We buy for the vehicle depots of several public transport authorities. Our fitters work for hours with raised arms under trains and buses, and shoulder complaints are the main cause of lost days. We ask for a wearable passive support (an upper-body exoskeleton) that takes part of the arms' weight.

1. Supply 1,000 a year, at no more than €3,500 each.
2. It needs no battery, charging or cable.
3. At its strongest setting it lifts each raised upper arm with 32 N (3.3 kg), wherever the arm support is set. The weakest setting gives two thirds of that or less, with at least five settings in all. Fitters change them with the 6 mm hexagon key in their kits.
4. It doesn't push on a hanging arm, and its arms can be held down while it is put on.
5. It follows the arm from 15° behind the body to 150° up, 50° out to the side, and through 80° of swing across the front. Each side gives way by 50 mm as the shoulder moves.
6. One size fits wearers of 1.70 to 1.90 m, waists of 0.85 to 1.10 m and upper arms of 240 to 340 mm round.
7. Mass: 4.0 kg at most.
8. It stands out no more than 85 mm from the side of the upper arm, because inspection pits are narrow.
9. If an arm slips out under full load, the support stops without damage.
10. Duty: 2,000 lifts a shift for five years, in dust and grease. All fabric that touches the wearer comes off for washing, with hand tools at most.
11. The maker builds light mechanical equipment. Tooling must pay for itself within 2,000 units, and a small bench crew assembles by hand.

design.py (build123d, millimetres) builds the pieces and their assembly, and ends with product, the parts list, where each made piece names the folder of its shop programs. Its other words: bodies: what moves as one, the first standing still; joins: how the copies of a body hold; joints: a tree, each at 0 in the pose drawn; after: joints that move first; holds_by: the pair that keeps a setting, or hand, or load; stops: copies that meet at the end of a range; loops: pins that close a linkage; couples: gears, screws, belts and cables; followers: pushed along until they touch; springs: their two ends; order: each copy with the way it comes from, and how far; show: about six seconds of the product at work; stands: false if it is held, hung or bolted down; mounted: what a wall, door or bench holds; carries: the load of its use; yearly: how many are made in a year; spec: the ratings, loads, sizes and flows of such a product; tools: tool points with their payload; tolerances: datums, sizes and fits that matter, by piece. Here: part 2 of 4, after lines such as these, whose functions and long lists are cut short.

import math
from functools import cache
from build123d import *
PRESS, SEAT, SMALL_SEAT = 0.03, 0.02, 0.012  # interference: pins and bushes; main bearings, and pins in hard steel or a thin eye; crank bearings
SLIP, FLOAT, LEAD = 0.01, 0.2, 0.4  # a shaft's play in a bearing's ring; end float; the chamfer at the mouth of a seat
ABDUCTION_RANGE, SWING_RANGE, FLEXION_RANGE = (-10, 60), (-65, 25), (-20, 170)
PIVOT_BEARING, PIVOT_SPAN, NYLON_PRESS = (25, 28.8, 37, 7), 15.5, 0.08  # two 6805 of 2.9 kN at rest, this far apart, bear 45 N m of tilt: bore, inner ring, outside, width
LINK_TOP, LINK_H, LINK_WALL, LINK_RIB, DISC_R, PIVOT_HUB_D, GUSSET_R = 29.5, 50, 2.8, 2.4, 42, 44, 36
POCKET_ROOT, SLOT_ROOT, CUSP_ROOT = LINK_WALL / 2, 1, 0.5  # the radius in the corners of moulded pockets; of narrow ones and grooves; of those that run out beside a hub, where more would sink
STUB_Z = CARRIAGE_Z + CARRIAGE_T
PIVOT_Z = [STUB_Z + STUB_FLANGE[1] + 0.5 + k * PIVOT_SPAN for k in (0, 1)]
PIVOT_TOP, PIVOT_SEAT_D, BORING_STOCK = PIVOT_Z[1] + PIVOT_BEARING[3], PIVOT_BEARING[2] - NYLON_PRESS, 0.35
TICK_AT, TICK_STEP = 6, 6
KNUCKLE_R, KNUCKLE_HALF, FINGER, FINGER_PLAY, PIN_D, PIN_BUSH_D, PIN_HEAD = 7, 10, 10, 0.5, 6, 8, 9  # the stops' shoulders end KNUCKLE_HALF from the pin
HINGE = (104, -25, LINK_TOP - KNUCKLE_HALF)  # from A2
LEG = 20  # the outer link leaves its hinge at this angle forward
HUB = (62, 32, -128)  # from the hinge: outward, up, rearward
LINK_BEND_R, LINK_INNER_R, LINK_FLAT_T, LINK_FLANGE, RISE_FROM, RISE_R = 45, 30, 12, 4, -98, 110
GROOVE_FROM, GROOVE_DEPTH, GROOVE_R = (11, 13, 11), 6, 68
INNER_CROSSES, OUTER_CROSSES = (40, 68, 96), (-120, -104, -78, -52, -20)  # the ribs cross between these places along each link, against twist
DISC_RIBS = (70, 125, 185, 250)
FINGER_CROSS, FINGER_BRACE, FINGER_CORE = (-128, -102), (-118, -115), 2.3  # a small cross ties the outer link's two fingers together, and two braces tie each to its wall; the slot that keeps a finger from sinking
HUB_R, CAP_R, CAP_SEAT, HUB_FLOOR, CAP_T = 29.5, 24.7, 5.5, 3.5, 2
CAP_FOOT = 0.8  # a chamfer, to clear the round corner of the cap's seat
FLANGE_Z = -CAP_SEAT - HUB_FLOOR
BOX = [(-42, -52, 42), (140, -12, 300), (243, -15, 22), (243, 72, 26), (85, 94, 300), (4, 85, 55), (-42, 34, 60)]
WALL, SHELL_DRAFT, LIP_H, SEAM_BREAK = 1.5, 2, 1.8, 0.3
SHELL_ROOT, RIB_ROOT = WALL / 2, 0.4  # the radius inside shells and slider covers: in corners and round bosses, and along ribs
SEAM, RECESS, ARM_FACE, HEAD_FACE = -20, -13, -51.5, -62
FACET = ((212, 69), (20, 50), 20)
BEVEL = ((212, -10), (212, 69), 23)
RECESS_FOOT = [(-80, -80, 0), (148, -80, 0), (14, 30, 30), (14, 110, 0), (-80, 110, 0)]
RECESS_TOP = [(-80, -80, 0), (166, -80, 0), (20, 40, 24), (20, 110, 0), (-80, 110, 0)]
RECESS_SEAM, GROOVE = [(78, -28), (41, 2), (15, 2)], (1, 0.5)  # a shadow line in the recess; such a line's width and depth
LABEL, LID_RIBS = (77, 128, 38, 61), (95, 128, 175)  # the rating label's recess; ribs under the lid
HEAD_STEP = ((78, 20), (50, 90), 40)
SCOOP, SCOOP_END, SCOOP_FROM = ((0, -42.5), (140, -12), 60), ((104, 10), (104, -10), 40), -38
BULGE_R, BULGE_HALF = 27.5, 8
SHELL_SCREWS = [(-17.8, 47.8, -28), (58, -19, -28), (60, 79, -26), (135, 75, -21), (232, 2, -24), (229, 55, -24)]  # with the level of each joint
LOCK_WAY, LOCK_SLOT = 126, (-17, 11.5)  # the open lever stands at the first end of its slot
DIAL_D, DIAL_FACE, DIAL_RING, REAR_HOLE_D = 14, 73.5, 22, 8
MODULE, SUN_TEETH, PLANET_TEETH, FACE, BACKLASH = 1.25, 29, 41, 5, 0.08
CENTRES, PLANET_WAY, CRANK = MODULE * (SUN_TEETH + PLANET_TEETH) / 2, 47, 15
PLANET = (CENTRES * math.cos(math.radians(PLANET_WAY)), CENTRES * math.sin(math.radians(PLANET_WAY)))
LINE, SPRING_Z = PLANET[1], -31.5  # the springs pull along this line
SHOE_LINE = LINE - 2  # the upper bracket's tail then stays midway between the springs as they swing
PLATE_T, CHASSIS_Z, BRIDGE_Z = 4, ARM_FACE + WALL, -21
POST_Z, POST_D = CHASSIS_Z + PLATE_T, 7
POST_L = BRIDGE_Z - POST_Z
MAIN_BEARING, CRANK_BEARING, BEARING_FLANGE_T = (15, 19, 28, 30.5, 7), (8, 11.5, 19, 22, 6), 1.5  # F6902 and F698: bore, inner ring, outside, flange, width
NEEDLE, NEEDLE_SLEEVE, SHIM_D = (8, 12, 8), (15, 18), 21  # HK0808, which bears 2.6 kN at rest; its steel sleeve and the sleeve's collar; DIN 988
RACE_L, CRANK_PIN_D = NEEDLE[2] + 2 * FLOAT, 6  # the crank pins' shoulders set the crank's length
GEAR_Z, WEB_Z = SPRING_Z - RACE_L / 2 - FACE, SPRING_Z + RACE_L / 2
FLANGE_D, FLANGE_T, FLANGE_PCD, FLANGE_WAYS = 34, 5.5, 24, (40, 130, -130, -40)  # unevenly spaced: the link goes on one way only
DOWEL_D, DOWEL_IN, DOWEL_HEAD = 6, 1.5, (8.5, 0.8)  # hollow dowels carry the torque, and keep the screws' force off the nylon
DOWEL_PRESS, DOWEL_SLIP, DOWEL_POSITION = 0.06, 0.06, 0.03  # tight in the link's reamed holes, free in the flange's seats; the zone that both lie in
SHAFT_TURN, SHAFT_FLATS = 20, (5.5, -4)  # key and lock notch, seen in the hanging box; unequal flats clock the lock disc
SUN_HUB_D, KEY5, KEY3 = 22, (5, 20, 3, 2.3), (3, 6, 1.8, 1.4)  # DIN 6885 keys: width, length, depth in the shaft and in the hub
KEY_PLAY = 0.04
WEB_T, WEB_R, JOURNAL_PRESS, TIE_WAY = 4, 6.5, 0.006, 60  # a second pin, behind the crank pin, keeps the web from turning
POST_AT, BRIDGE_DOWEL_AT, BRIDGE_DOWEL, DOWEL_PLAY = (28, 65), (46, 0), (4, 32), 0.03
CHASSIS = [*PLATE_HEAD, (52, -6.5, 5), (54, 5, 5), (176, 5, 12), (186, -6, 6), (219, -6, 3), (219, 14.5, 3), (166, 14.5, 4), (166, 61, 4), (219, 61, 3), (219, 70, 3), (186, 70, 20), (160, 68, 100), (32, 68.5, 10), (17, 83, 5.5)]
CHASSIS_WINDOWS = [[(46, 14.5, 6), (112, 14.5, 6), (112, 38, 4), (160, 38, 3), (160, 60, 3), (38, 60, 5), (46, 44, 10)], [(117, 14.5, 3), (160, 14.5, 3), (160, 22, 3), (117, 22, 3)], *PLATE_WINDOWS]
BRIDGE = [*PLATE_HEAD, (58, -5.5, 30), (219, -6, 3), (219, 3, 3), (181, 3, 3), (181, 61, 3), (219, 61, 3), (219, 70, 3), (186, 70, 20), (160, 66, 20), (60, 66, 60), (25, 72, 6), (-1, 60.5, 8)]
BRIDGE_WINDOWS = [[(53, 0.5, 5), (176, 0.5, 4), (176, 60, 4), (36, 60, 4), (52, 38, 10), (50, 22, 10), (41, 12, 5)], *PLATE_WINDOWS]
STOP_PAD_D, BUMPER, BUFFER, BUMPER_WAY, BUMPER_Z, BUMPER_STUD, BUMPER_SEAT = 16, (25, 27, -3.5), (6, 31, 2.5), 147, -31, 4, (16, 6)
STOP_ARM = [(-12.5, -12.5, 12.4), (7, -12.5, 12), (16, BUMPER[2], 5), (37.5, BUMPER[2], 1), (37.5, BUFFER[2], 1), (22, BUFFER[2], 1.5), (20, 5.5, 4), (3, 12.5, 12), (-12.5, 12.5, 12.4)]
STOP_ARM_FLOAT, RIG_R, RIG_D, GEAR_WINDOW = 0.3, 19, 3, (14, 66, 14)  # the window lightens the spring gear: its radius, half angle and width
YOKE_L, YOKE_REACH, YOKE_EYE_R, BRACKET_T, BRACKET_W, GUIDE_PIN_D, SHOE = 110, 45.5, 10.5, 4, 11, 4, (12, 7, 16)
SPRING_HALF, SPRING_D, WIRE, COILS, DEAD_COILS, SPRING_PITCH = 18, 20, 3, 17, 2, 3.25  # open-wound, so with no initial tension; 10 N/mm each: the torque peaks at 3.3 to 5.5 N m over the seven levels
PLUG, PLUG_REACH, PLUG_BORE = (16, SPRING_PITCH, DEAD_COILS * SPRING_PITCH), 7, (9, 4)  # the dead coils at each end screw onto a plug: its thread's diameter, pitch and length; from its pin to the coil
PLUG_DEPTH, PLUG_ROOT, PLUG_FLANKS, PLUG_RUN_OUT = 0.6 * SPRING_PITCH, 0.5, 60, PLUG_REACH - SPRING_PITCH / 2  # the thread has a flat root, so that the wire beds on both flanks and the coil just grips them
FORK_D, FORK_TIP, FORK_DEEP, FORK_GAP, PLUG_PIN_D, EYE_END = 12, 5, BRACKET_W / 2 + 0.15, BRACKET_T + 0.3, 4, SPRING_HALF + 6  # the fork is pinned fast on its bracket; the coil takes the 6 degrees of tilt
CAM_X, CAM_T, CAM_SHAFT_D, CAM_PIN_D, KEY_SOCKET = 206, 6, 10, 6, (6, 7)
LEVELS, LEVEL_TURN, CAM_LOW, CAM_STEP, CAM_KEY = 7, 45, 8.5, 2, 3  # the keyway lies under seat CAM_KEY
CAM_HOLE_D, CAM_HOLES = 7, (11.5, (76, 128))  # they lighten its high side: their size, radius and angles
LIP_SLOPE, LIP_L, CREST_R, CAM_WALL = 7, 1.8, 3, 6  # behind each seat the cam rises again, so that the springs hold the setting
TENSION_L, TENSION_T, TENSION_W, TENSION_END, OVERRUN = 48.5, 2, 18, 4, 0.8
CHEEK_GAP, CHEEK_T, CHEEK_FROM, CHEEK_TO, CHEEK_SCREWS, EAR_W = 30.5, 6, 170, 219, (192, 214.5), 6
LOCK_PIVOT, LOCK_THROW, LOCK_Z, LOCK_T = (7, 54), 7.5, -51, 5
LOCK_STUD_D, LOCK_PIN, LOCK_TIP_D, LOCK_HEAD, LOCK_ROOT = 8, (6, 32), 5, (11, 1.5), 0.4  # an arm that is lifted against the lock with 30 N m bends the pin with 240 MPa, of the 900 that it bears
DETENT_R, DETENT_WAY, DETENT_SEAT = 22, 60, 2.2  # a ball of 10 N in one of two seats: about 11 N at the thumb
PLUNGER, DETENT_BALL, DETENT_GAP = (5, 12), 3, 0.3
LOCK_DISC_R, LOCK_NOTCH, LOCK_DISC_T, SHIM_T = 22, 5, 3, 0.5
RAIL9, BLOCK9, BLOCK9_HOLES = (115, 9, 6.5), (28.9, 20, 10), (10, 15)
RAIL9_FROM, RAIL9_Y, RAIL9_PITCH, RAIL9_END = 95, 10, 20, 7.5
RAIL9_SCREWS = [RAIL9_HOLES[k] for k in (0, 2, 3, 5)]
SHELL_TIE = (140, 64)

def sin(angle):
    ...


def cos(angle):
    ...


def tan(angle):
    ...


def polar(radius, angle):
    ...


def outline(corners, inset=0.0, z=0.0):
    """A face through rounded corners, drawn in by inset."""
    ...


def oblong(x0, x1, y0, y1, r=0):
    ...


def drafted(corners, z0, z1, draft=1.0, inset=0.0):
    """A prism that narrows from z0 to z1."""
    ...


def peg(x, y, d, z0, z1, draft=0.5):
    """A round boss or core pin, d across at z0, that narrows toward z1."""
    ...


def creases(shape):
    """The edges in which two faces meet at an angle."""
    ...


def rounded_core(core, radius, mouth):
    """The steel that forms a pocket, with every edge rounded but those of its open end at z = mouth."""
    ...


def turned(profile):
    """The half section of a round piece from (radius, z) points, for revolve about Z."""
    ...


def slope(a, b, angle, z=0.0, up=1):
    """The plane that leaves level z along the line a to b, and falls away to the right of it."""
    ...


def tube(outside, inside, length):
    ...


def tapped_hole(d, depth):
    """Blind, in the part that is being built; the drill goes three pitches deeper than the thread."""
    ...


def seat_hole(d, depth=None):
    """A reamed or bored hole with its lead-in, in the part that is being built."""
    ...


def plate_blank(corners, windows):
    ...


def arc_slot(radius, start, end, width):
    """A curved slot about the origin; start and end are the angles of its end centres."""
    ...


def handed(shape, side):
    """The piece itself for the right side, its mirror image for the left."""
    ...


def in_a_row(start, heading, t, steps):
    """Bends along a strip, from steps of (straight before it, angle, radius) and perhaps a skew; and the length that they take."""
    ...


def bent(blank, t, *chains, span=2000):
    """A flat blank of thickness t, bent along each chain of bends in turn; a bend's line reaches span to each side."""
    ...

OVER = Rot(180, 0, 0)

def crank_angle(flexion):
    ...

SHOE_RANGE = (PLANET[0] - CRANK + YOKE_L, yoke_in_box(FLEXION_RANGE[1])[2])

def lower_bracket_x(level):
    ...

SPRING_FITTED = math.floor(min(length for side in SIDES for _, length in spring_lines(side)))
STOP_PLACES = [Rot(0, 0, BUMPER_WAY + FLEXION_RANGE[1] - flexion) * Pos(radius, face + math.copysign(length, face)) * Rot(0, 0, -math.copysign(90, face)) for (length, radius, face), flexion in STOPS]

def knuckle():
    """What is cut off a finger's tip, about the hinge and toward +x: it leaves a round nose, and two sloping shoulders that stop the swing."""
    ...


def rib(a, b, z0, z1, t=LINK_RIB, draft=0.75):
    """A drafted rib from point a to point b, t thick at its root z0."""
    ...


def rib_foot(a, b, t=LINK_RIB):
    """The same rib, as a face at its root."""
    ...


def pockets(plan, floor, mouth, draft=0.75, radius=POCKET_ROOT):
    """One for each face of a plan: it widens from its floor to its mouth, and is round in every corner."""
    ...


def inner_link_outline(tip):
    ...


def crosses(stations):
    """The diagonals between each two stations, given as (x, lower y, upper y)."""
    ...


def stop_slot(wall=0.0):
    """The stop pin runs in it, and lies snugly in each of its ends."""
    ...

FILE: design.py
@cache
def inner_link_pockets():
    """The room between the ribs on the wearer's side."""
    roof, foot, x = LINK_TOP - LINK_WALL, HINGE[2] - KNUCKLE_HALF - 1, HINGE[0] - KNUCKLE_R
    low, high, hub_r = HINGE[1] - LINK_H / 2, HINGE[1] + LINK_H / 2, PIVOT_HUB_D / 2
    lattice = crosses([(INNER_CROSSES[0], -DISC_R, 19), *((a, low + 1, high - 1) for a in INNER_CROSSES[1:])])
    spokes = [(polar(hub_r - 2, a), b) for a, b in ((0, (INNER_CROSSES[0], 19)), (-45, (INNER_CROSSES[0], -DISC_R)), (-10, (55.5, -19)))]
    lattice += [(polar(hub_r - 2, a), polar(DISC_R, a)) for a in DISC_RIBS]
    shoulder = Plane(HINGE, z_dir=(-1, 0, -1)).offset(LINK_WALL - KNUCKLE_R)  # a wall under the fingers' stop faces
    with BuildSketch() as plan:
        add(outline(inner_link_outline(x), LINK_WALL + 0.2))
        Circle(hub_r, mode=Mode.SUBTRACT)
        add([stop_slot(LINK_RIB), *(rib_foot(a, b) for a, b in lattice), *(rib_foot(a, b, 3.2) for a, b in spokes)], mode=Mode.SUBTRACT)
    slot = Solid.extrude_taper(Pos(0, 0, STUB_Z) * stop_slot(0.11), (0, 0, roof - STUB_Z), 0.7)
    fingers = [drafted(oblong(x - 1, HINGE[0] + PIN_D / 2, y - FINGER_CORE / 2, y + FINGER_CORE / 2), roof, foot, -0.75).split(shoulder) for y in (low + FINGER / 2, HINGE[1], high - FINGER / 2)]
    with BuildPart() as room:
        add([*pockets(plan, roof, foot), rounded_core(slot, POCKET_ROOT, STUB_Z), *(rounded_core(finger, SLOT_ROOT, foot) for finger in fingers)])
        add(peg(0, 0, PIVOT_HUB_D + 1, foot, PIVOT_Z[0], 1))  # room for the stub's flange
    return room.part


def pivot_seats(bored):
    """For the two bearings, with a lead-in at each end and a shoulder between them. The mould leaves stock in them for the boring head."""
    mouth, shoulder, low, high = PIVOT_SEAT_D / 2 + LEAD, PIVOT_BEARING[2] / 2 - 1.2, PIVOT_Z[0] + PIVOT_BEARING[3], PIVOT_Z[1]
    lead = LEAD if bored else LEAD + BORING_STOCK
    r = mouth - lead
    return turned([(0, PIVOT_Z[0]), (mouth, PIVOT_Z[0]), (r, PIVOT_Z[0] + lead), (r - 0.05 * (not bored), low), (shoulder, low), (shoulder + 0.1, high), (r - 0.05 * (not bored), high), (r, PIVOT_TOP - lead), (mouth, PIVOT_TOP), (0, PIVOT_TOP)])


def make_inner_link(side, drilled=True):
    x, y, z = HINGE
    corners, disc = inner_link_outline(x + 16), STUB_Z + 0.5
    with BuildSketch() as bays:  # between the gussets
        Circle(GUSSET_R + 2 * POCKET_ROOT)
        Circle(PIVOT_HUB_D / 2, mode=Mode.SUBTRACT)
        add([rib_foot((0, 0), polar(2 * GUSSET_R, a)) for a in (-45, -10, 25, *DISC_RIBS)], mode=Mode.SUBTRACT)
    with BuildPart() as part:
        add([drafted(corners, z, LINK_TOP), drafted(corners, z, z - KNUCKLE_HALF)])
        with BuildSketch(Plane.XZ):  # the link deepens from its disc to its knuckle
            Polygon((-60, 0), (DISC_R + 2, 0), (DISC_R + 2, z - KNUCKLE_HALF), (26, disc), (-60, disc), align=None)
        extrude(amount=80, both=True, mode=Mode.SUBTRACT)
        fillet(part.edges().group_by(Axis.Z)[-1], 1.2)
        revolve(turned([(0, LINK_TOP), (GUSSET_R, LINK_TOP), (PIVOT_HUB_D / 2 - 0.5, PIVOT_TOP), (0, PIVOT_TOP)]))  # the bearings' hub and its gussets
        add(pockets(bays, LINK_TOP, PIVOT_TOP + 1), mode=Mode.SUBTRACT)
        add([Pos(HINGE) * knuckle(), inner_link_pockets()], mode=Mode.SUBTRACT)
        revolve(pivot_seats(drilled), mode=Mode.SUBTRACT)
        for middle in (y - FINGER, y + FINGER):
            gap = oblong(x - KNUCKLE_R, x + 30, middle - (FINGER + FINGER_PLAY) / 2, middle + (FINGER + FINGER_PLAY) / 2)
            add([drafted(gap, z, LINK_TOP + 1, -0.6), drafted(gap, z, z - KNUCKLE_HALF - 1, -0.6)], mode=Mode.SUBTRACT)
        with Locations(*(Rot(0, 0, k * TICK_STEP) * Pos(DISC_R + 8, 0, LINK_TOP) for k in (-1, 0, 1))):
            Box(8, 1.2, 1, mode=Mode.SUBTRACT)
        if drilled:
            with Locations(Pos(x, y + LINK_H / 2, z) * Rot(-90, 0, 0)):
                CounterSinkHole(PIN_D / 2, PIN_HEAD / 2, LINK_H + 1, 90)
    return handed(part.part, side)


def hinge_pin_profile():
    """From its head at z = 0; the groove takes a DIN 6799 clip 5."""
    r, head, groove = PIN_D / 2 - 0.01, PIN_HEAD / 2, -LINK_H - 0.1
    return [(0, groove - 2.2), (r - 0.4, groove - 2.2), (r, groove - 1.8), (r, groove - 0.75), (2.5, groove - 0.75), (2.5, groove), (r, groove), (r, r - head), (head - 0.3, -0.3), (head - 0.3, 0), (0, 0)]


def make_hinge_pin():
    with BuildPart() as part:
        revolve(turned(hinge_pin_profile()))
    return part.part


# The outer link is built about A4, as its mould pulls it: x forward, y up, z outward.
LEG_PLACE = Pos(HUB[2], -HUB[1], -HUB[0]) * Rot(0, LEG - 90, 0)  # on the hinge, x along the leg
LINK_DEEP = -HUB[0] - 14
RISE = math.degrees(math.atan2(HUB[1] + LINK_H / 2, -RISE_FROM) - math.asin(HUB_R / math.hypot(HUB[1] + LINK_H / 2, RISE_FROM)))


def leg_point(along, off):
    p = (LEG_PLACE * Pos(along, 0, off)).position
    return p.X, p.Z


def link_face(off, z, radius, along=-12):
    """Corners, seen from above, of a face that runs off beside the leg's middle, and round a bend to level z."""
    x0, z0 = leg_point(along, off)
    return [(x0, z0, 0), (x0 + (z - z0) * tan(LEG), z, radius), (60, z, 0)]


def across_link(corners):
    """A prism through the link's height."""
    return Solid.extrude(Plane.XZ.offset(100) * outline(corners), (0, 200, 0))


def inside_of(off, z, radius):
    """All that lies on the wearer's side of such a face."""
    corners = link_face(off, z, radius, -40)
    return across_link([(60, corners[0][1], 0), *corners[::-1]])


def link_band(low, high, start, end, radius=RISE_R):
    """Corners, seen from outside, of a band along the link between two heights; it rises toward the hub."""
    lift = (end - RISE_FROM) * tan(RISE)
    low, high = low - HUB[1], high - HUB[1]
    return [(start, low, 0), (RISE_FROM, low, radius), (end, low + lift, 0), (end, high + lift, 0), (RISE_FROM, high, radius), (start, high, 0)]


GROOVES = [(-LINK_H / 2 + LINK_FLANGE, -1.5 * FINGER), (-FINGER / 2, FINGER / 2), (1.5 * FINGER, LINK_H / 2 - LINK_FLANGE)]


def outer_link_lattice():
    edge = LINK_H / 2 - LINK_WALL + 1
    return crosses([(x, *(hand * edge - HUB[1] + max(x - RISE_FROM, 0) * tan(RISE) for hand in (-1, 1))) for x in OUTER_CROSSES])


def outer_link_bays():
    """The plan of the pockets between its ribs. By the hinge the ribs lie well along the link, or they would run out in knife edges on its steep inner face."""
    start, edge, middle, lattice = HUB[2] - 15, LINK_H / 2 - LINK_WALL, -HUB[1], outer_link_lattice()
    ties = crosses([(x, middle - FINGER / 2 - 3, middle + FINGER / 2 + 3) for x in FINGER_CROSS])
    ties += [((x0, middle + hand * (edge + 1)), (x1, middle + hand * (FINGER + 3))) for x0, x1 in zip(OUTER_CROSSES, FINGER_BRACE) for hand in (-1, 1)]
    with BuildSketch() as bays:
        add(outline(link_band(-edge, edge, start, -3)))
        add([rib_foot(a, b) for a, b in ties + lattice[2:]], mode=Mode.SUBTRACT)
        for y, (a, b) in zip((-FINGER, FINGER), lattice[2:]):  # each finger's root ends in a rib
            root = outline(link_band(y - FINGER / 2, y + FINGER / 2, start, b[0], RISE_R / 2))
            add(root - outline([(*a, 0), (b[0] + 1, a[1], 0), (*b, 0)]), mode=Mode.SUBTRACT)
        Circle(HUB_R, mode=Mode.SUBTRACT)
    return bays.faces()


@cache
def outer_link_pockets():
    """The room between the ribs on the wearer's side, and the seat of the shaft's flange."""
    floor = inside_of(KNUCKLE_HALF - GROOVE_DEPTH - LINK_WALL, -LINK_WALL, GROOVE_R - LINK_WALL)
    crown = inside_of(KNUCKLE_HALF - LINK_WALL, -LINK_WALL, LINK_BEND_R - LINK_WALL)
    plan = outer_link_bays().sort_by_distance((0, 0))
    at_hub, bays = plan[:2], plan[2:]
    mouths = [Pos(0, 0, LINK_DEEP) * Face(bay.outer_wire().offset_2d(-LINK_DEEP * tan(0.5), Kind.INTERSECTION)) for bay in bays]
    cores = [(Solid.extrude_taper(mouth, (0, 0, -LINK_DEEP), 0.5) & floor).solid() for mouth in mouths]
    with BuildPart() as slots:
        add([drafted(link_band(y - FINGER_CORE / 2, y + FINGER_CORE / 2, HUB[2] - 15, -75, RISE_R / 2), LINK_DEEP, 0, 0.5, -0.7) & crown for y in (-FINGER, FINGER)])
        add([rib(a, b, 0, LINK_DEEP, LINK_RIB + 0.4, 0.5) for a, b in outer_link_lattice()], mode=Mode.SUBTRACT)
    ring = peg(0, 0, 2 * (HUB_R - LINK_RIB), -LINK_FLAT_T - 1, FLANGE_Z) - peg(0, 0, FLANGE_D + 2 * LINK_WALL, FLANGE_Z, -LINK_FLAT_T - 1)
    with BuildPart() as room:
        add([rounded_core(core, POCKET_ROOT if bay.area > 50 else SLOT_ROOT, LINK_DEEP) for bay, core in zip(bays, cores)])
        add([*pockets(at_hub, -LINK_WALL, -LINK_FLAT_T - 1, 0.5, CUSP_ROOT), *(rounded_core(slot, SLOT_ROOT, LINK_DEEP) for slot in slots.solids())])
        add([rounded_core(ring, SLOT_ROOT, -LINK_FLAT_T - 1), rounded_core(peg(0, 0, FLANGE_D + 0.4, FLANGE_Z, -LINK_FLAT_T - 1, -0.5), LEAD, -LINK_FLAT_T - 1)])
    return room.part


def flange_holes():
    return [polar(FLANGE_PCD / 2, SHAFT_TURN - 90 + a) for a in FLANGE_WAYS]


def bush_seats():
    return [LEG_PLACE * Pos(0, hand * 1.5 * FINGER) * Rot(-90 * hand, 0, 0) for hand in (-1, 1)]


def make_outer_link(side, drilled=True):
    low, high, r, start = -HUB[1] - LINK_H / 2, -HUB[1] + LINK_H / 2, HUB_R, HUB[2] - 30
    view = [(start, low, 0), (RISE_FROM, low, RISE_R), (r, low + (r - RISE_FROM) * tan(RISE), r - 0.01), (r, r, r - 0.01), (-r * tan(27), r, r - 0.01), (-28.7, high + (-28.7 - RISE_FROM) * tan(RISE), 14), (RISE_FROM, high, RISE_R), (start, high, 0)]
    plan = link_face(-KNUCKLE_HALF, -LINK_FLAT_T, LINK_INNER_R) + link_face(KNUCKLE_HALF, 0, LINK_BEND_R)[::-1]
    keep = inside_of(KNUCKLE_HALF - GROOVE_DEPTH, 0.6, GROOVE_R)
    with BuildPart() as part:
        add(drafted(view, 1, LINK_DEEP, -0.6, 0.6))
        add(across_link(plan), mode=Mode.INTERSECT)
        outside = [f for f in part.faces() if f.normal_at().Z > 0.3]
        fillet([e for e in Shell(outside).edges() if sum(e in f.edges() for f in outside) == 1 and e.center().Z > 3 - HUB[0]], 1.5)
        add(LEG_PLACE * Rot(0, 180, 0) * knuckle(), mode=Mode.SUBTRACT)
        for a, b in ((-LINK_H, -1.5 * FINGER), (-FINGER / 2, FINGER / 2), (1.5 * FINGER, LINK_H)):  # between and beside the fingers
            gap = LEG_PLACE * Rot(0, 90, 0) * drafted(oblong(-20, 20, a - 0.05, b + 0.05), KNUCKLE_R, -20, -0.7)
            add(gap, mode=Mode.SUBTRACT)
        for (a, b), groove_from in zip(GROOVES, GROOVE_FROM):
            groove = (drafted(link_band(a, b, start, -50), LINK_DEEP, 2, -0.6, 0.3) - keep).split(Plane(LEG_PLACE * Pos(groove_from, 0, 0) * Rot(0, 90, 0)))
            add(rounded_core(groove.solid(), SLOT_ROOT, 2), mode=Mode.SUBTRACT)
        add([outer_link_pockets(), rounded_core(peg(0, 0, 2 * CAP_R + 0.6, 0, -CAP_SEAT, 1), CUSP_ROOT, 0), peg(0, 0, 3.4, 0, -LINK_FLAT_T, 0)], mode=Mode.SUBTRACT)
        if drilled:
            with Locations(*flange_holes()):
                Hole(DOWEL_D / 2)
            with Locations(*bush_seats()):
                seat_hole(PIN_BUSH_D - PRESS, 2 * FINGER)
    return handed(part.part, side)


def make_hub_cap(drilled=True):
    r, h, seat, roof = CAP_R, CAP_SEAT, CAP_SEAT - 2.5, CAP_SEAT - CAP_T
    with BuildPart() as part:
        revolve(turned([(0, 0), (5.4, 0), (5.5, roof), (r - 2.1, roof), (r - 2, 0), (r - CAP_FOOT, 0), (r, CAP_FOOT), (r - 0.1, h - 0.5), (r - 0.6, h), (3.8, h), (3.7, seat), (0, seat)]))
        fillet(part.edges().filter_by_position(Axis.Z, roof - 0.01, roof + 0.01), CAP_T / 2)
        if drilled:
            Hole(1.7)
    return part.part


# ---------------------------------------------------------------- Torque box: shells


def sharp_rim(part, low, high):
    """The edges in which a shell's side wall meets its face, between two levels."""
    walls = [e for f in part.faces() if abs(f.normal_at().Z) < 0.1 for e in f.edges()]
    return [e for f in part.faces() if abs(f.normal_at().Z) >= 0.1 for e in f.edges() if low < e.center().Z < high and any(e.is_same(other) for other in walls)]


def recess(inset):
    """The room in which the outer link sweeps."""
    with BuildPart() as room:
        loft([outline(corners, -0.55 * inset, z - inset) for corners, z in ((RECESS_FOOT, RECESS), (RECESS_TOP, 1))], ruled=True)
        fillet(room.edges().group_by(Axis.Z)[0], 3 + inset)
    return room.part


@cache
def lid_skin(inset):
    """The outer shell as one solid, drawn in by inset."""
    with BuildPart() as skin:
        add(drafted(BOX, SEAM, -inset, SHELL_DRAFT, inset))
        split(bisect_by=slope(*FACET).offset(-inset), keep=Keep.BOTTOM)
        fillet(skin.edges().sort_by(SortBy.LENGTH)[-1], 12 - inset)
        fillet(sharp_rim(skin.part, SEAM + 0.1, 1), 6 - inset)
        split(bisect_by=slope(*BEVEL).offset(-inset), keep=Keep.BOTTOM)
        add(recess(inset), mode=Mode.SUBTRACT)
        if not inset:
            fillet([e for e in skin.edges(Select.NEW) if e.bounding_box().min.Z > RECESS + 1], 2)
    return skin.part

def make_outer_shell(side):
    with BuildPart() as room:
        add(rounded_core(lid_skin(WALL), SHELL_ROOT, SEAM))
        for x in LID_RIBS:
            add(rib((x, -30), (x, 100), 0, -6, 1.1), mode=Mode.SUBTRACT)
            fillet(room.edges(Select.NEW), RIB_ROOT)
    with BuildPart() as part:
        add(lid_skin(0))
        chamfer(part.edges().group_by(Axis.Z)[0], SEAM_BREAK)  # the seam's shadow line
        add([room.part, drafted(BOX, SEAM, SEAM + LIP_H + 0.2, SHELL_DRAFT, WALL / 2)], mode=Mode.SUBTRACT)
        for x, y, z in SHELL_SCREWS:
            boss = peg(x, y, 5.6, z, 0, -0.75)
            add((boss & lid_skin(WALL / 2)) + peg(x, y, 5.6, z, SEAM + 1, -0.75))
            fillet(part.edges(Select.NEW), SHELL_ROOT)
            add(peg(x, y, 2.4, z, z + 11), mode=Mode.SUBTRACT)
        add([rib(a, b, RECESS, RECESS - GROOVE[1], GROOVE[0]) for a, b in zip(RECESS_SEAM, RECESS_SEAM[1:])], mode=Mode.SUBTRACT)
        add(peg(0, 0, FLANGE_D + 1.2, RECESS, RECESS - WALL, 0), mode=Mode.SUBTRACT)
    return handed(part.part, side)


@cache
def tub_skin(inset):
    """The inner shell as one solid: deeper at the head, scooped at the rear, with a bulge over the cam."""
    with BuildPart() as step:
        with Locations((100, 0, ARM_FACE + inset)):
            Box(400, 400, 30, align=(Align.CENTER, Align.CENTER, Align.MAX))
        split(bisect_by=slope(*HEAD_STEP, ARM_FACE, -1).offset(-inset), keep=Keep.TOP)
    with BuildPart() as scoop:
        Box(400, 200, 200)
        for facet in (SCOOP, SCOOP_END):
            split(bisect_by=slope(*facet, SCOOP_FROM, -1).offset(-inset), keep=Keep.TOP)
    r, half = BULGE_R - inset, BULGE_HALF + 1 - inset
    bulge = turned([(0, -half - 3), (r - 12, -half - 3), (r, -half), (r, half), (r - 12, half + 3), (0, half + 3)])
    with BuildPart() as skin:
        add(drafted(BOX, SEAM, HEAD_FACE + inset, SHELL_DRAFT, inset))
        add(step.part, mode=Mode.SUBTRACT)
        crest, foot = skin.edges().filter_by(Axis((0, 0, 0), Vector(*HEAD_STEP[1]) - Vector(*HEAD_STEP[0]))).sort_by(Axis.Z)
        fillet(crest, 8 - inset)
        fillet(skin.edges().sort_by_distance(foot.center())[0], 4 + inset)
        fillet(sharp_rim(skin.part, HEAD_FACE - 1, SEAM - 1), 5 - inset)
        add(scoop.part, mode=Mode.SUBTRACT)
        add(Pos(CAM_X, LINE, SPRING_Z) * Rot(90, 0, 0) * Solid.revolve(bulge, 180, Axis((0, 0, 0), (0, 0, -1))))
    return skin.part


def tub_openings():
    """What the mould's three slides cut from the side wall, each with its way out along y: the dial with its ring and ticks, the rear hole, and the lock's slot."""
    front, rear = (Pos(CAM_X, LINE, SPRING_Z) * Rot(-90 * hand, 0, 0) for hand in (1, -1))
    ticks = [Rot(0, 0, LEVEL_TURN * (k - LEVELS // 2) + 180) * drafted(oblong(DIAL_D / 2 + 1, DIAL_RING / 2 - 0.5, -0.5, 0.5), 30, 60, 0) for k in range(LEVELS)]
    dial = (front * peg(0, 0, DIAL_RING, 30, 120, -0.5) - tub_skin(0.3)) + [front * tick - tub_skin(0.6) for tick in ticks] + front * peg(0, 0, DIAL_D + 0.4, 30, 120, 0)
    slot = Pos(0, LOCK_PIVOT[1], LOCK_Z - LOCK_T / 2) * Rot(-90, 0, 0) * drafted(oblong(*LOCK_SLOT, -LOCK_T / 2 - 0.4, LOCK_T / 2 + 0.4, 0.5), 0, 80, -0.6)
    return [(dial, 1), (rear * peg(0, 0, REAR_HOLE_D, 30, 120, 0), -1), (slot, 1)]


def screw_well(x, y, z):
    return peg(x, y, 6.1, z - 2.5, HEAD_FACE - 1, -0.6)


def make_inner_shell(side):
    room = tub_skin(WALL)
    room = room.fillet(SHELL_ROOT, [edge for edge in creases(room) if edge.center().Z < CHASSIS_Z - 0.1 and edge.length > 10])  # along the scoop, and in the bulge
    with BuildPart() as part:
        add(tub_skin(0))
        add(drafted(BOX, SEAM, SEAM + LIP_H, SHELL_DRAFT, WALL / 2 + 0.05))
        add([room, drafted(BOX, SEAM, SEAM + LIP_H, 0, WALL)], mode=Mode.SUBTRACT)
        add([cutter for cutter, _ in tub_openings()], mode=Mode.SUBTRACT)
        add(drafted(oblong(*LABEL, 2), ARM_FACE, ARM_FACE + 0.3, 3), mode=Mode.SUBTRACT)
        for x0, x1 in ((RAIL9_FROM - 3, RAIL9_FROM), (RAIL9_FROM + RAIL9[0], RAIL9_FROM + RAIL9[0] + 3)):  # the cuff's stops
            add(drafted(oblong(x0, x1, RAIL9_Y - 7, RAIL9_Y + 7, 0.8), ARM_FACE, ARM_FACE - 7.5))
        for x, y, z in SHELL_SCREWS:
            add(peg(x, y, 9, z, HEAD_FACE, -0.6) & tub_skin(WALL / 2))
            fillet(part.edges(Select.NEW), SHELL_ROOT)
            add([screw_well(x, y, z), peg(x, y, 3.2, z, z - 2.5, 0)], mode=Mode.SUBTRACT)
        add([peg(x, y, 3.4, ARM_FACE, CHASSIS_Z, 0) for x, y in [SHELL_TIE, *((a, RAIL9_Y) for a in RAIL9_SCREWS)]], mode=Mode.SUBTRACT)
    return handed(part.part, side)


# ---------------------------------------------------------------- Torque box: works

CHEEK_Y = [LINE + hand * (CHEEK_GAP + CHEEK_T / 2) for hand in (-1, 1)]
SEAT_SCREW_PITCH = 8.5
SEAT_SCREWS = [hand * SEAT_SCREW_PITCH / 2 for hand in (-1, 1)]
PLATE_SCREWS = [POST_AT] + [(x, y) for y in CHEEK_Y for x in CHEEK_SCREWS] + [tuple((place * Pos(-BUMPER_SEAT[1] / 2, y)).position)[:2] for place in STOP_PLACES for y in SEAT_SCREWS]
BEARING_SEATS = [((0, 0), MAIN_BEARING[2] - SEAT), (PLANET, CRANK_BEARING[2] - SMALL_SEAT)]
DETENT_AT = tuple(a + b for a, b in zip(LOCK_PIVOT, polar(DETENT_R, DETENT_WAY)))
CHASSIS_TAPPED = [(SHELL_TIE, 3), *(((a, RAIL9_Y), 3) for a in RAIL9_SCREWS), (DETENT_AT, PLUNGER[0])]
CHASSIS_REAMED = [(BRIDGE_DOWEL_AT, BRIDGE_DOWEL[0] - PRESS), (LOCK_PIVOT, LOCK_PIN[0])]
BRIDGE_REAMED = [(BRIDGE_DOWEL_AT, BRIDGE_DOWEL[0] + DOWEL_PLAY), (LOCK_PIVOT, LOCK_TIP_D)]  # both pins stand in both plates, and locate them
# The gears are timed with the stop arm at its bumper: two rigging pins go through the bridge, into that arm and into the spring gear's spare seat
RIGGING_HOLES = [(polar(RIG_R, BUMPER_WAY), RIG_D), (tuple(a + b for a, b in zip(PLANET, polar(CRANK, crank_angle(FLEXION_RANGE[1]) + TIE_WAY))), CRANK_PIN_D)]
SHOE_SLOT = oblong(SHOE_RANGE[0] - SHOE[0] / 2 - 2, SHOE_RANGE[1] + SHOE[0] / 2 + 4, SHOE_LINE - SHOE[1] / 2, SHOE_LINE + SHOE[1] / 2, 2.5)


def make_chassis_plate(side):
    with BuildPart() as part:
        extrude(plate_blank(CHASSIS, [*CHASSIS_WINDOWS, SHOE_SLOT]), PLATE_T)
        for place, d in BEARING_SEATS + CHASSIS_REAMED[:1]:
            with Locations(Pos(*place, PLATE_T)):
                seat_hole(d)
        with Locations(Pos(*LOCK_PIVOT) * OVER):
            seat_hole(LOCK_PIN[0])
        for place, d in CHASSIS_TAPPED:
            with Locations(place):
                Hole(d / 2)
        with Locations(*(Pos(x, y) * OVER for x, y in PLATE_SCREWS)):
            CounterSinkHole(1.7, 3.4, PLATE_T, 90)
    return handed(part.part, side)


def make_gear_bridge(side):
    with BuildPart() as part:
        extrude(plate_blank(BRIDGE, BRIDGE_WINDOWS), PLATE_T)
        for place, d in BEARING_SEATS + BRIDGE_REAMED + RIGGING_HOLES:
            with Locations(Pos(*place) * OVER):
                seat_hole(d)
        with Locations(*(Pos(x, y, PLATE_T) for x, y in PLATE_SCREWS)):
            CounterSinkHole(1.7, 3.4, PLATE_T, 90)
    return handed(part.part, side)


def make_post():
    return tube(POST_D, 3, POST_L)


MAIN_BEARING_Z = (POST_Z + BEARING_FLANGE_T, BRIDGE_Z - BEARING_FLANGE_T)  # the flanged faces, toward the gears
SHAFT_SHOULDER, SHIM_Z = MAIN_BEARING_Z[1] + MAIN_BEARING[4], MAIN_BEARING_Z[0] - MAIN_BEARING[4] - SHIM_T
LOCK_DISC_Z = SHIM_Z - FLOAT  # the end screw clamps the lock disc to the flats' shoulders, and leaves the bearings free
SHAFT_END, STOP_ARM_Z = LOCK_DISC_Z - LOCK_DISC_T + 0.1, GEAR_Z + FACE
STOP_ARM_T = MAIN_BEARING_Z[1] - STOP_ARM_Z - SHIM_T - STOP_ARM_FLOAT  # it is faced to this
SUN_KEY_Z = sum(MAIN_BEARING_Z) / 2
SHAFT_THREADS = (10, 14)  # M3 for the cap, M5 for the lock disc
FLANGE_HOLES = [polar(FLANGE_PCD / 2, a) for a in FLANGE_WAYS]


def shaft_profile():
    r, flange = (MAIN_BEARING[0] - SLIP) / 2, FLANGE_D / 2
    return [(0, SHAFT_END), (r - 0.5, SHAFT_END), (r, SHAFT_END + 0.5), (r, SHAFT_SHOULDER), (MAIN_BEARING[1] / 2, SHAFT_SHOULDER), (MAIN_BEARING[1] / 2, FLANGE_Z - FLANGE_T),
            (flange, FLANGE_Z - FLANGE_T), (flange, FLANGE_Z - 0.5), (flange - 0.5, FLANGE_Z), (0, FLANGE_Z)]


def keyway(key, radius, z):
    """The pocket for a key in a shaft, on its +x side."""
    with BuildPart() as pocket:
        with BuildSketch(Plane((radius - key[2], 0, z), (0, 0, 1), (1, 0, 0))):
            SlotOverall(key[1], key[0])
        extrude(amount=key[0])
    return pocket.part


def make_shoulder_shaft():
    with BuildPart() as part:
        revolve(turned(shaft_profile()))
        with Locations(Pos(0, 0, FLANGE_Z)):
            tapped_hole(3, SHAFT_THREADS[0])
        with Locations(*((x, y, FLANGE_Z) for x, y in FLANGE_HOLES)):
            Hole(2, FLANGE_T)
            seat_hole(DOWEL_D, DOWEL_IN)
        with Locations(Pos(0, 0, SHAFT_END) * OVER):
            tapped_hole(5, SHAFT_THREADS[1])
        add(keyway(KEY5, MAIN_BEARING[0] / 2, SUN_KEY_Z), mode=Mode.SUBTRACT)
        with Locations(*((x + math.copysign(5, x), 0, LOCK_DISC_Z) for x in SHAFT_FLATS)):
            Box(10, 20, 5, align=(Align.CENTER, Align.CENTER, Align.MAX), mode=Mode.SUBTRACT)
    return part.part


def dowel_profile():
    """From under its head at z = 0, through the hub's floor, to the bottom of its seat in the flange."""
    r, tip, end, head = (DOWEL_D + DOWEL_PRESS) / 2, (DOWEL_D - DOWEL_SLIP) / 2, -HUB_FLOOR - DOWEL_IN, DOWEL_HEAD[0] / 2
    return [(2.1, end), (tip - 0.3, end), (tip, end + 0.3), (tip, 0.1 - HUB_FLOOR), (r, 0.4 - HUB_FLOOR), (r, 0), (head, 0), (head, DOWEL_HEAD[1]), (2.1, DOWEL_HEAD[1])]


def make_flange_dowel():
    with BuildPart() as part:
        revolve(turned(dowel_profile()))
    return part.part


def gear_face(teeth):
    """Involute teeth of 20 degrees, one of them on +x."""
    pitch = MODULE * teeth / 2
    base, tip, root = pitch * cos(20), pitch + MODULE, pitch - 1.25 * MODULE

    def half(r):
        roll = math.acos(min(base / r, 1))
        return math.degrees((math.pi * MODULE / 2 - BACKLASH) / (2 * pitch) + tan(20) - math.radians(20) - math.tan(roll) + roll)

    radii, edges = [root + (tip - root) * k / 5 for k in range(6)], []
    for k in range(teeth):
        a, step = 360 * k / teeth, 360 / teeth
        edges += [Edge.make_spline([Vector(*polar(r, a - half(r))) for r in radii]),
                  Edge.make_three_point_arc(polar(tip, a - half(tip)), polar(tip, a), polar(tip, a + half(tip))),
                  Edge.make_spline([Vector(*polar(r, a + half(r))) for r in radii[::-1]]),
                  Edge.make_three_point_arc(polar(root, a + half(root)), polar(root, a + step / 2), polar(root, a + step - half(root)))]
    return Face(Wire(edges))


def keyed_bore(d, key):
    with BuildSketch() as bore:
        Circle(d / 2)
        Rectangle(d / 2 + key[3], key[0] + KEY_PLAY, align=(Align.MIN, Align.CENTER))
    return bore.sketch.face()


SUN_HUB_L = GEAR_Z - MAIN_BEARING_Z[0]


def make_shoulder_gear():
    with BuildPart() as part:
        extrude(gear_face(SUN_TEETH), FACE)
        Cylinder(SUN_HUB_D / 2, SUN_HUB_L, align=(Align.CENTER, Align.CENTER, Align.MAX))
        extrude(keyed_bore(MAIN_BEARING[0], KEY5), FACE, both=True, mode=Mode.SUBTRACT)
        with Locations((0, 0, FACE)):
            seat_hole(MAIN_BEARING[0])
    return part.part


STOP_ARM_WAY = BUMPER_WAY + FLEXION_RANGE[1] - SHAFT_TURN  # from the key


def stop_arm_blank():
    return Rot(0, 0, STOP_ARM_WAY) * outline(STOP_ARM)


def make_stop_arm():
    with BuildPart() as part:
        extrude(stop_arm_blank(), STOP_ARM_T)
        extrude(keyed_bore(MAIN_BEARING[0], KEY5), STOP_ARM_T, both=True, mode=Mode.SUBTRACT)
        with Locations((0, 0, STOP_ARM_T), OVER):
            seat_hole(MAIN_BEARING[0])
        with Locations(polar(RIG_R, STOP_ARM_WAY)):
            Hole(RIG_D / 2)
    return part.part


def bumper_seat_blank(stock=0.0):
    """Along the stop arm, and in the box's z; its ends are milled, for they set the room between the bearings."""
    return outline(oblong(-BUMPER_SEAT[0] / 2, BUMPER_SEAT[0] / 2, POST_Z - stock, BRIDGE_Z + stock))


def edge_screw_places(xs, t):
    """In both edges of a plate that stands between the chassis plate and the bridge."""
    return [Pos(x, y, t / 2) * Rot(turn, 0, 0) for x in xs for y, turn in ((POST_Z, 90), (BRIDGE_Z, -90))]


EDGE_THREAD = 8


def make_bumper_seat():
    with BuildPart() as part:
        extrude(bumper_seat_blank(), BUMPER_SEAT[1])
        with Locations((0, BUMPER_Z)):
            Hole(BUMPER_STUD / 2)
        with Locations(*edge_screw_places(SEAT_SCREWS, BUMPER_SEAT[1])):
            tapped_hole(3, EDGE_THREAD)
    return part.part


def journal_profile(d, t, high, fit):
    """A pin of diameter d from z = 0 to t; below it, a shoulder and the journal for a crank bearing, larger than its bore by fit."""
    r, shoulder, end = (CRANK_BEARING[0] + fit) / 2, CRANK_BEARING[1] / 2, -high - CRANK_BEARING[4]
    return [(0, end), (r - 0.4, end), (r, end + 0.4), (r, -high), (shoulder, -high), (shoulder, 0), (d / 2, 0), (d / 2, t - 0.3), (d / 2 - 0.3, t), (0, t)]


def crank_journal_profile():
    """It slides in the bridge's bearing, so that the crank floats."""
    return journal_profile(CRANK_BEARING[0] + 0.04, WEB_T, MAIN_BEARING_Z[1] - FLOAT - WEB_Z - WEB_T, -SLIP)


def make_crank_journal():
    with BuildPart() as part:
        revolve(turned(crank_journal_profile()))
    return part.part


def gear_window(inset=0.0):
    radius, half, width = GEAR_WINDOW
    return arc_slot(radius, 180 - half, 180 + half, width - 2 * inset)


WEB_PINS = [polar(CRANK, a) for a in (-TIE_WAY, 0)]
GEAR_PINS = [*WEB_PINS, polar(CRANK, TIE_WAY)]  # one gear serves both sides


def make_spring_gear():
    with BuildPart() as part:
        extrude(gear_face(PLANET_TEETH), FACE)
        revolve(turned(journal_profile(CRANK_BEARING[1] + 1, FACE, SUN_HUB_L, JOURNAL_PRESS)))
        extrude(gear_window(), FACE, dir=(0, 0, 1), mode=Mode.SUBTRACT)
        with Locations(*((x, y, FACE) for x, y in GEAR_PINS)):
            seat_hole(CRANK_PIN_D)
    return part.part


def crank_pin_profile():
    """From the gear's face at z = 0: the needles' raceway, h5, between two pressed ends."""
    r, race, low, high = (CRANK_PIN_D + SEAT) / 2, (NEEDLE[0] - 0.004) / 2, 0.2 - FACE, RACE_L + WEB_T - 0.2
    return [(0, low), (r - 0.3, low), (r, low + 0.3), (r, 0), (race, 0), (race, RACE_L - 0.3), (race - 0.3, RACE_L), (r, RACE_L), (r, high - 0.3), (r - 0.3, high), (0, high)]


def make_crank_pin():
    with BuildPart() as part:
        revolve(turned(crank_pin_profile()))
    return part.part


def web_face():
    with BuildSketch() as web:
        Polygon((0, 0), *WEB_PINS, align=None)
        offset(amount=WEB_R)
    return web.sketch.face()


WEB_SEATS = [((0, 0), CRANK_BEARING[0]), *((place, CRANK_PIN_D) for place in WEB_PINS)]


def make_crank_web():
    with BuildPart() as part:
        extrude(web_face(), WEB_T)
        for place, d in WEB_SEATS:
            with Locations(Pos(*place, WEB_T), Pos(*place) * OVER):
                seat_hole(d)
    return part.part


def yoke_blank():
    """The upper spring bracket. Its tail runs in a shoe, and keeps it in line with the springs."""
    w, r = BRACKET_W / 2, YOKE_EYE_R
    x0, x1 = YOKE_REACH - w, YOKE_REACH + w
    half = [(YOKE_L + 3.5, 3.5, 3.4), (YOKE_L - 6, 3.5, 8), (YOKE_L - 12, 2.5, 8), (x1, 3, 3), (x1, EYE_END, 1), (x0, EYE_END, 8), (x0 - 3, 3.5, 6), (r + 0.5, 3.5, 6), (r * tan(27), r, r - 0.1), (-r, r, r - 0.1)]
    return outline([*half, *((x, -y, r) for x, y, r in reversed(half))])


UPPER_EYES, LOWER_EYES = ([(x, y) for y in (-SPRING_HALF, SPRING_HALF)] for x in (YOKE_REACH, 0))
YOKE_SEATS = [((0, 0), NEEDLE_SLEEVE[0]), ((YOKE_L, 0), GUIDE_PIN_D - SEAT), *((place, PLUG_PIN_D - PRESS) for place in UPPER_EYES)]


def make_upper_bracket():
    with BuildPart() as part:
        extrude(yoke_blank(), BRACKET_T)
        for place, d in YOKE_SEATS:
            with Locations(Pos(*place) * OVER):
                seat_hole(d)
    return part.part


def needle_sleeve_profile():
    """It holds the drawn cup over its whole width, N6; the bracket stops on its collar."""
    bore, r, collar, half = (NEEDLE[1] - 0.015) / 2, (NEEDLE_SLEEVE[0] + PRESS) / 2, NEEDLE_SLEEVE[1] / 2, NEEDLE[2] / 2
    return [(bore, -half), (collar, -half), (collar, -BRACKET_T / 2), (r, -BRACKET_T / 2), (r, half - 0.3), (r - 0.3, half), (bore + 0.3, half), (bore, half - 0.3)]


def make_needle_sleeve():
    with BuildPart() as part:
        revolve(turned(needle_sleeve_profile()))
    return part.part


def make_guide_shoe():
    with BuildPart() as part:
        Box(SHOE[0], SHOE[1] - 0.15, SHOE[2], align=(Align.CENTER, Align.CENTER, Align.MIN))
        Hole(GUIDE_PIN_D / 2 + 0.05)
    return part.part


def lower_bracket_blank():
    """A bar with an ear for each cheek, two eyes, and a step that lies between the links."""
    w, ear, end = BRACKET_W / 2, BRACKET_W / 2 - EAR_W, CHEEK_GAP + CHEEK_T - 0.5
    half = [(w, end, 1), (ear, end, 1), (ear, EYE_END, 0.8), (-w, EYE_END, 1), (-w, LINK_OFF - 0.1, 0), (-w - 2, LINK_OFF - 0.1, 0.5)]
    return outline([*half, *((x, -y, r) for x, y, r in reversed(half))])


def make_lower_bracket():
    with BuildPart() as part:
        extrude(lower_bracket_blank(), BRACKET_T)
        with Locations(*((x, y, BRACKET_T) for x, y in LOWER_EYES)):
            seat_hole(PLUG_PIN_D - PRESS)
    return part.part


def make_tension_spring():
    with BuildPart() as part:
        add(tube(SPRING_D, SPRING_D - 2 * WIRE, SPRING_FITTED))
        with Locations((0, 0, SPRING_FITTED), OVER):
            Hole(PLUG[0] / 2, PLUG[2])
    return part.part


def plug_profile():
    """From its pin at z = 0 toward the coil."""
    fork, r, end = FORK_D / 2, PLUG[0] / 2, PLUG_REACH + PLUG[2]
    return [(0, -FORK_TIP), (fork - 0.5, -FORK_TIP), (fork, 0.5 - FORK_TIP), (fork, PLUG_REACH), (r, PLUG_REACH), (r, end - 1), (r - 1, end), (0, end)]


def plug_groove():
    """One right-hand turn of the thread, from where it runs out behind the shoulder."""
    root, top, flat = PLUG[0] / 2 - PLUG_DEPTH, PLUG[0] / 2 + 0.2, PLUG_ROOT / 2
    flare = flat + (top - root) * tan(PLUG_FLANKS / 2)
    section = turned([(root, -flat), (top, -flare), (top, flare), (root, flat)])
    return Pos(0, 0, PLUG_RUN_OUT) * Solid.sweep(section, Edge.make_helix(SPRING_PITCH, SPRING_PITCH, root), is_frenet=True)


def make_spring_plug():
    groove = plug_groove()
    with BuildPart() as part:
        revolve(turned(plug_profile()))
        for turn in range(DEAD_COILS + 1):
            add(Pos(0, 0, turn * SPRING_PITCH) * groove, mode=Mode.SUBTRACT)
        with Locations((0, 0, PLUG_REACH + PLUG[2])):
            Hole(PLUG_BORE[0] / 2, PLUG_BORE[1])
        with Locations((0, 0, FORK_DEEP)):
            Box(FORK_GAP, 2 * FORK_D, 2 * FORK_D, align=(Align.CENTER, Align.CENTER, Align.MAX), mode=Mode.SUBTRACT)
        with Locations(Pos(FORK_D / 2, 0, 0) * Rot(0, 90, 0)):
            seat_hole(PLUG_PIN_D - PRESS)
    return part.part


TENSION_RANGE = (lower_bracket_x(0) - OVERRUN, lower_bracket_x(LEVELS - 1) + OVERRUN)


def tension_blank():
    """From its closed eye round the lower bracket at x = 0, over the cam's shaft, to the pin that rests in the cam."""
    w, jaw, high = TENSION_W / 2, BRACKET_W / 2, BRACKET_T / 2 + 0.1
    with BuildSketch() as blank:
        add(outline([(-jaw - TENSION_END, -w, 5), (TENSION_L + 7, -w, 8), (TENSION_L + 7, w, 8), (-jaw - TENSION_END, w, 5)]))
        add(outline(oblong(-jaw, jaw + 0.4, -high, high)), mode=Mode.SUBTRACT)
        with Locations((1.2 - jaw, high), (1.2 - jaw, -high)):  # the loaded corners are round
            Circle(1.2, mode=Mode.SUBTRACT)
        with Locations((CAM_X - sum(TENSION_RANGE) / 2 - 0.2, 0)):
            SlotCenterToCenter(TENSION_RANGE[1] - TENSION_RANGE[0], CAM_SHAFT_D + 0.4, mode=Mode.SUBTRACT)
    return blank.sketch.face()


def make_tension_link():
    with BuildPart() as part:
        extrude(tension_blank(), TENSION_T)
        with Locations((TENSION_L, 0, TENSION_T)):
            seat_hole(CAM_PIN_D - PRESS)
    return part.part


def cam_face():
    """Seven seats for the pin, each with a ramp up to the lip of the next; walls beside the first and the last one end the turn."""
    seat, last, wall = CAM_PIN_D / 2 + 0.05, LEVELS - 1, CAM_STEP * (LEVELS - 1) - 2

    def on(k, angle, radial=0.0, across=0.0):
        """From a point of seat k's arc, at an angle from its floor."""
        return Vector(CAM_LOW + CAM_STEP * k + seat * (1 - cos(angle)) + radial, seat * sin(angle) + across).rotate(Axis.Z, LEVEL_TURN * (k - CAM_KEY))

    crests = [on(k + 1, -LIP_SLOPE, LIP_L * sin(LIP_SLOPE), -LIP_L * cos(LIP_SLOPE)) for k in range(last)]
    back = [on(last, 90), on(last, 90, 0.5), on(last, 90, 0.5, CAM_WALL - seat), on(0, -90, CAM_WALL - CAM_LOW - seat, seat - CAM_WALL), on(0, -90, wall, seat - CAM_WALL), on(0, -90, wall), on(0, -90)]
    with BuildSketch() as face:
        with BuildLine():
            for k in range(LEVELS):
                ThreePointArc(on(k, -LIP_SLOPE if k else -90), on(k, 0), on(k, 2 * LIP_SLOPE if k < last else 90))
            for k, crest in enumerate(crests):
                foot = on(k, 2 * LIP_SLOPE)
                ThreePointArc(foot, (foot.normalized() + crest.normalized()).normalized() * (foot.length + crest.length) / 2, crest)
                Line(crest, on(k + 1, -LIP_SLOPE))
            Polyline(*back)
        make_face()
        for corners, r in ((crests, CREST_R), (back[3:4], CAM_WALL), (back[2:5:2], 1.5)):
            fillet([face.vertices().sort_by_distance(corner)[0] for corner in corners], r)
    return face.sketch.face()


CAM_HOLE_PLACES = [polar(CAM_HOLES[0], a) for a in CAM_HOLES[1]]


def make_level_cam():
    with BuildPart() as part:
        extrude(cam_face(), CAM_T, dir=(0, 0, 1))
        extrude(keyed_bore(CAM_SHAFT_D, KEY3), CAM_T, both=True, mode=Mode.SUBTRACT)
        with Locations((0, 0, CAM_T)):
            seat_hole(CAM_SHAFT_D)
        with Locations(*CAM_HOLE_PLACES):
            Hole(CAM_HOLE_D / 2)
    return part.part


CHEEK_OUT, DIAL_Z = CHEEK_GAP + CHEEK_T, DIAL_FACE - LINE


def cam_shaft_profile():
    """The dial is its head; the groove takes a DIN 6799 clip 8."""
    r, dial, groove = CAM_SHAFT_D / 2 - 0.02, DIAL_D / 2, -CHEEK_OUT - 0.1
    return [(0, groove - 3), (r - 0.5, groove - 3), (r, groove - 2.5), (r, groove - 1.05), (4, groove - 1.05), (4, groove), (r, groove), (r, CHEEK_OUT + 0.1), (dial, CHEEK_OUT + 0.1), (dial, DIAL_Z - 0.5), (dial - 0.5, DIAL_Z), (0, DIAL_Z)]


POINTER = (180 - LEVEL_TURN * (CAM_KEY - LEVELS // 2), 5.2, 1.5, 0.6)  # a dot that points at the ticks: angle, radius, size, depth


def make_cam_shaft():
    with BuildPart() as part:
        revolve(turned(cam_shaft_profile()))
        add(keyway(KEY3, CAM_SHAFT_D / 2, 0), mode=Mode.SUBTRACT)
        with BuildSketch(Plane.XY.offset(DIAL_Z)):
            RegularPolygon(KEY_SOCKET[0] / 2, 6, major_radius=False)
        extrude(amount=-KEY_SOCKET[1], mode=Mode.SUBTRACT)
        with Locations((0, 0, DIAL_Z)):
            Hole(KEY_SOCKET[0] / 2 - 0.05, KEY_SOCKET[1] + 2)
            with Locations(polar(POINTER[1], POINTER[0])):
                Hole(POINTER[2] / 2, POINTER[3])
    return part.part


LINK_OFF = CAM_T / 2 + 0.2
SLEEVE_L = CHEEK_GAP - LINK_OFF - TENSION_T - 0.3


def make_cam_sleeve():
    return tube(CAM_SHAFT_D + 3, CAM_SHAFT_D + 0.2, SLEEVE_L)


def cheek_blank():
    """In the box's x and z; the slot guides an ear of the lower bracket."""
    root, prong, slot = CHEEK_SCREWS[0] - 5, 6, BRACKET_T / 2 + 0.25
    with BuildSketch() as blank:
        add(outline([(CHEEK_FROM, SPRING_Z - prong, 1), (root, POST_Z, 2), (CHEEK_TO, POST_Z, 1), (CHEEK_TO, BRIDGE_Z, 1), (root, BRIDGE_Z, 2), (CHEEK_FROM, SPRING_Z + prong, 1)]))
        add(outline(oblong(CHEEK_FROM - 1, TENSION_RANGE[1] + BRACKET_W / 2, SPRING_Z - slot, SPRING_Z + slot)), mode=Mode.SUBTRACT)
    return blank.sketch.face()


def make_cam_cheek():
    with BuildPart() as part:
        extrude(cheek_blank(), CHEEK_T)
        with Locations((CAM_X, SPRING_Z, CHEEK_T)):
            seat_hole(CAM_SHAFT_D)
        with Locations(*edge_screw_places(CHEEK_SCREWS, CHEEK_T)):
            tapped_hole(3, EDGE_THREAD)
    return part.part


LOCK_TOOTH = 5


def lock_disc_blank():
    """On the shaft's two flats. Its notch faces the lever's tooth while the arm hangs."""
    with BuildSketch() as blank:
        Circle(LOCK_DISC_R)
        with Locations((LOCK_DISC_R - LOCK_NOTCH, 0)):
            Rectangle(10, LOCK_TOOTH + 0.8, align=(Align.MIN, Align.CENTER), mode=Mode.SUBTRACT)
        with PolarLocations(LOCK_DISC_R - 7, 5, 60, 300):
            Circle(4.5, mode=Mode.SUBTRACT)
        with BuildSketch(mode=Mode.SUBTRACT):
            Circle(MAIN_BEARING[0] / 2 + 0.15)
            add(outline(oblong(SHAFT_FLATS[1] - 0.1, SHAFT_FLATS[0] + 0.1, -10, 10)), mode=Mode.INTERSECT)
    return blank.sketch.face()


def make_lock_disc():
    with BuildPart() as part:
        extrude(lock_disc_blank(), LOCK_DISC_T, dir=(0, 0, 1))
    return part.part

def lock_lever_blank():
    """About its pivot, open: a thumb piece that shows in the slot, a lobe for the detent, and an arm whose tooth swings into the lock disc."""
    thumb = [(-7, -5, 5), (6, -25, 3.5), (16, -21, 3.5), (17, -15.3, 0.8), (22.5, -15.3, 1.5), (28, -2, 28), (25, 10, 1), (22, 11, 0.8), (25, 12.5, 1.4), (23.5, 16, 1.4), (15, 16, 2), (-7, 7, 5)]
    floor, w = LOCK_DISC_R - LOCK_NOTCH, LOCK_TOOTH / 2
    pivot = Vector(*LOCK_PIVOT).rotate(Axis.Z, -SHAFT_TURN)
    back = LOCK_DISC_R + 1.5
    arm = [(floor, -w, 0.8), (back + 7, -w, 4), (pivot.X + 5, pivot.Y, 0), (pivot.X - 5, pivot.Y, 0), (back, w, 1), (floor, w, 0.8)]
    with BuildSketch() as blank:
        add(Rot(0, 0, LOCK_WAY) * outline(thumb))
        add(Rot(0, 0, LOCK_WAY) * outline([(7, -13, 2), (19, -9, 3), (19, 9, 3), (7, 7, 2)]), mode=Mode.SUBTRACT)
        add(Rot(0, 0, LOCK_THROW) * Pos(-Vector(*LOCK_PIVOT)) * Rot(0, 0, SHAFT_TURN) * outline(arm))
    return blank.sketch.face()


DETENT_SEATS = [polar(DETENT_R, DETENT_WAY + turn) for turn in (0, LOCK_THROW)]  # open and locked


def make_lock_lever():
    with BuildPart() as part:
        extrude(lock_lever_blank(), LOCK_T, dir=(0, 0, 1))
        with Locations((0, 0, LOCK_T)):
            seat_hole(LOCK_STUD_D)
        with Locations(*DETENT_SEATS):
            Hole(DETENT_SEAT / 2)
    return part.part


def lock_pin_profile():
    """From the chassis plate's underside at z = 0: it is pressed in up to its shoulder, keeps the lever under its head, and locates the bridge."""
    (d, top), (head, head_t), stud, low = LOCK_PIN, LOCK_HEAD, LOCK_STUD_D / 2 - 0.025, LOCK_Z - LOCK_T - CHASSIS_Z
    tight, free = (d + PRESS) / 2, (LOCK_TIP_D - DOWEL_PLAY) / 2
    return [(0, low - head_t), (head / 2, low - head_t), (head / 2, low), (stud, low), (stud, 0), (tight, 0), (tight, PLATE_T), (free, PLATE_T + 3), (free, top - 0.5), (free - 0.5, top), (0, top)]


def make_lock_pin():
    with BuildPart() as part:
        revolve(turned(lock_pin_profile()))
        fillet(part.edges().filter_by_position(Axis.Z, 0, 0).filter_by(GeomType.CIRCLE).sort_by(SortBy.RADIUS)[0], LOCK_ROOT)
    return part.part


# ---------------------------------------------------------------- Bent sheet and textiles
# Each is its flat corners, its thickness and its chains of bends; z = 0 is the side toward the wearer, except on the cuff.


def strip(x0, x1, width, r0=0, r1=0):
    return [(x0, -width / 2, r0), (x1, -width / 2, r1), (x1, width / 2, r1), (x0, width / 2, r0)]


def both_ways(t, y, steps):
    return [in_a_row((0, y), heading, t, steps)[0] for heading in (0, 180)]


def make_from(flat, t, chains, span=2000):
    with BuildPart() as part:
        add(bent(flat, t, *chains, span=span))
    return part.part


def with_holes(corners, *holes, inset=0.0):
    with BuildSketch() as blank:
        add(outline(corners, inset))
        if holes:
            add(list(holes), mode=Mode.SUBTRACT)
    return blank.sketch.face()


def round_holes(*holes):
    return [Pos(x, y) * Face(Wire.make_circle(d / 2)) for (x, y), d in holes]


# A pad is the corners of its foam, the foam's thickness, its chains of bends and their span.


def flat_sheet(pad, *holes):
    corners, *rest = pad
    return with_holes(corners, *holes), *rest
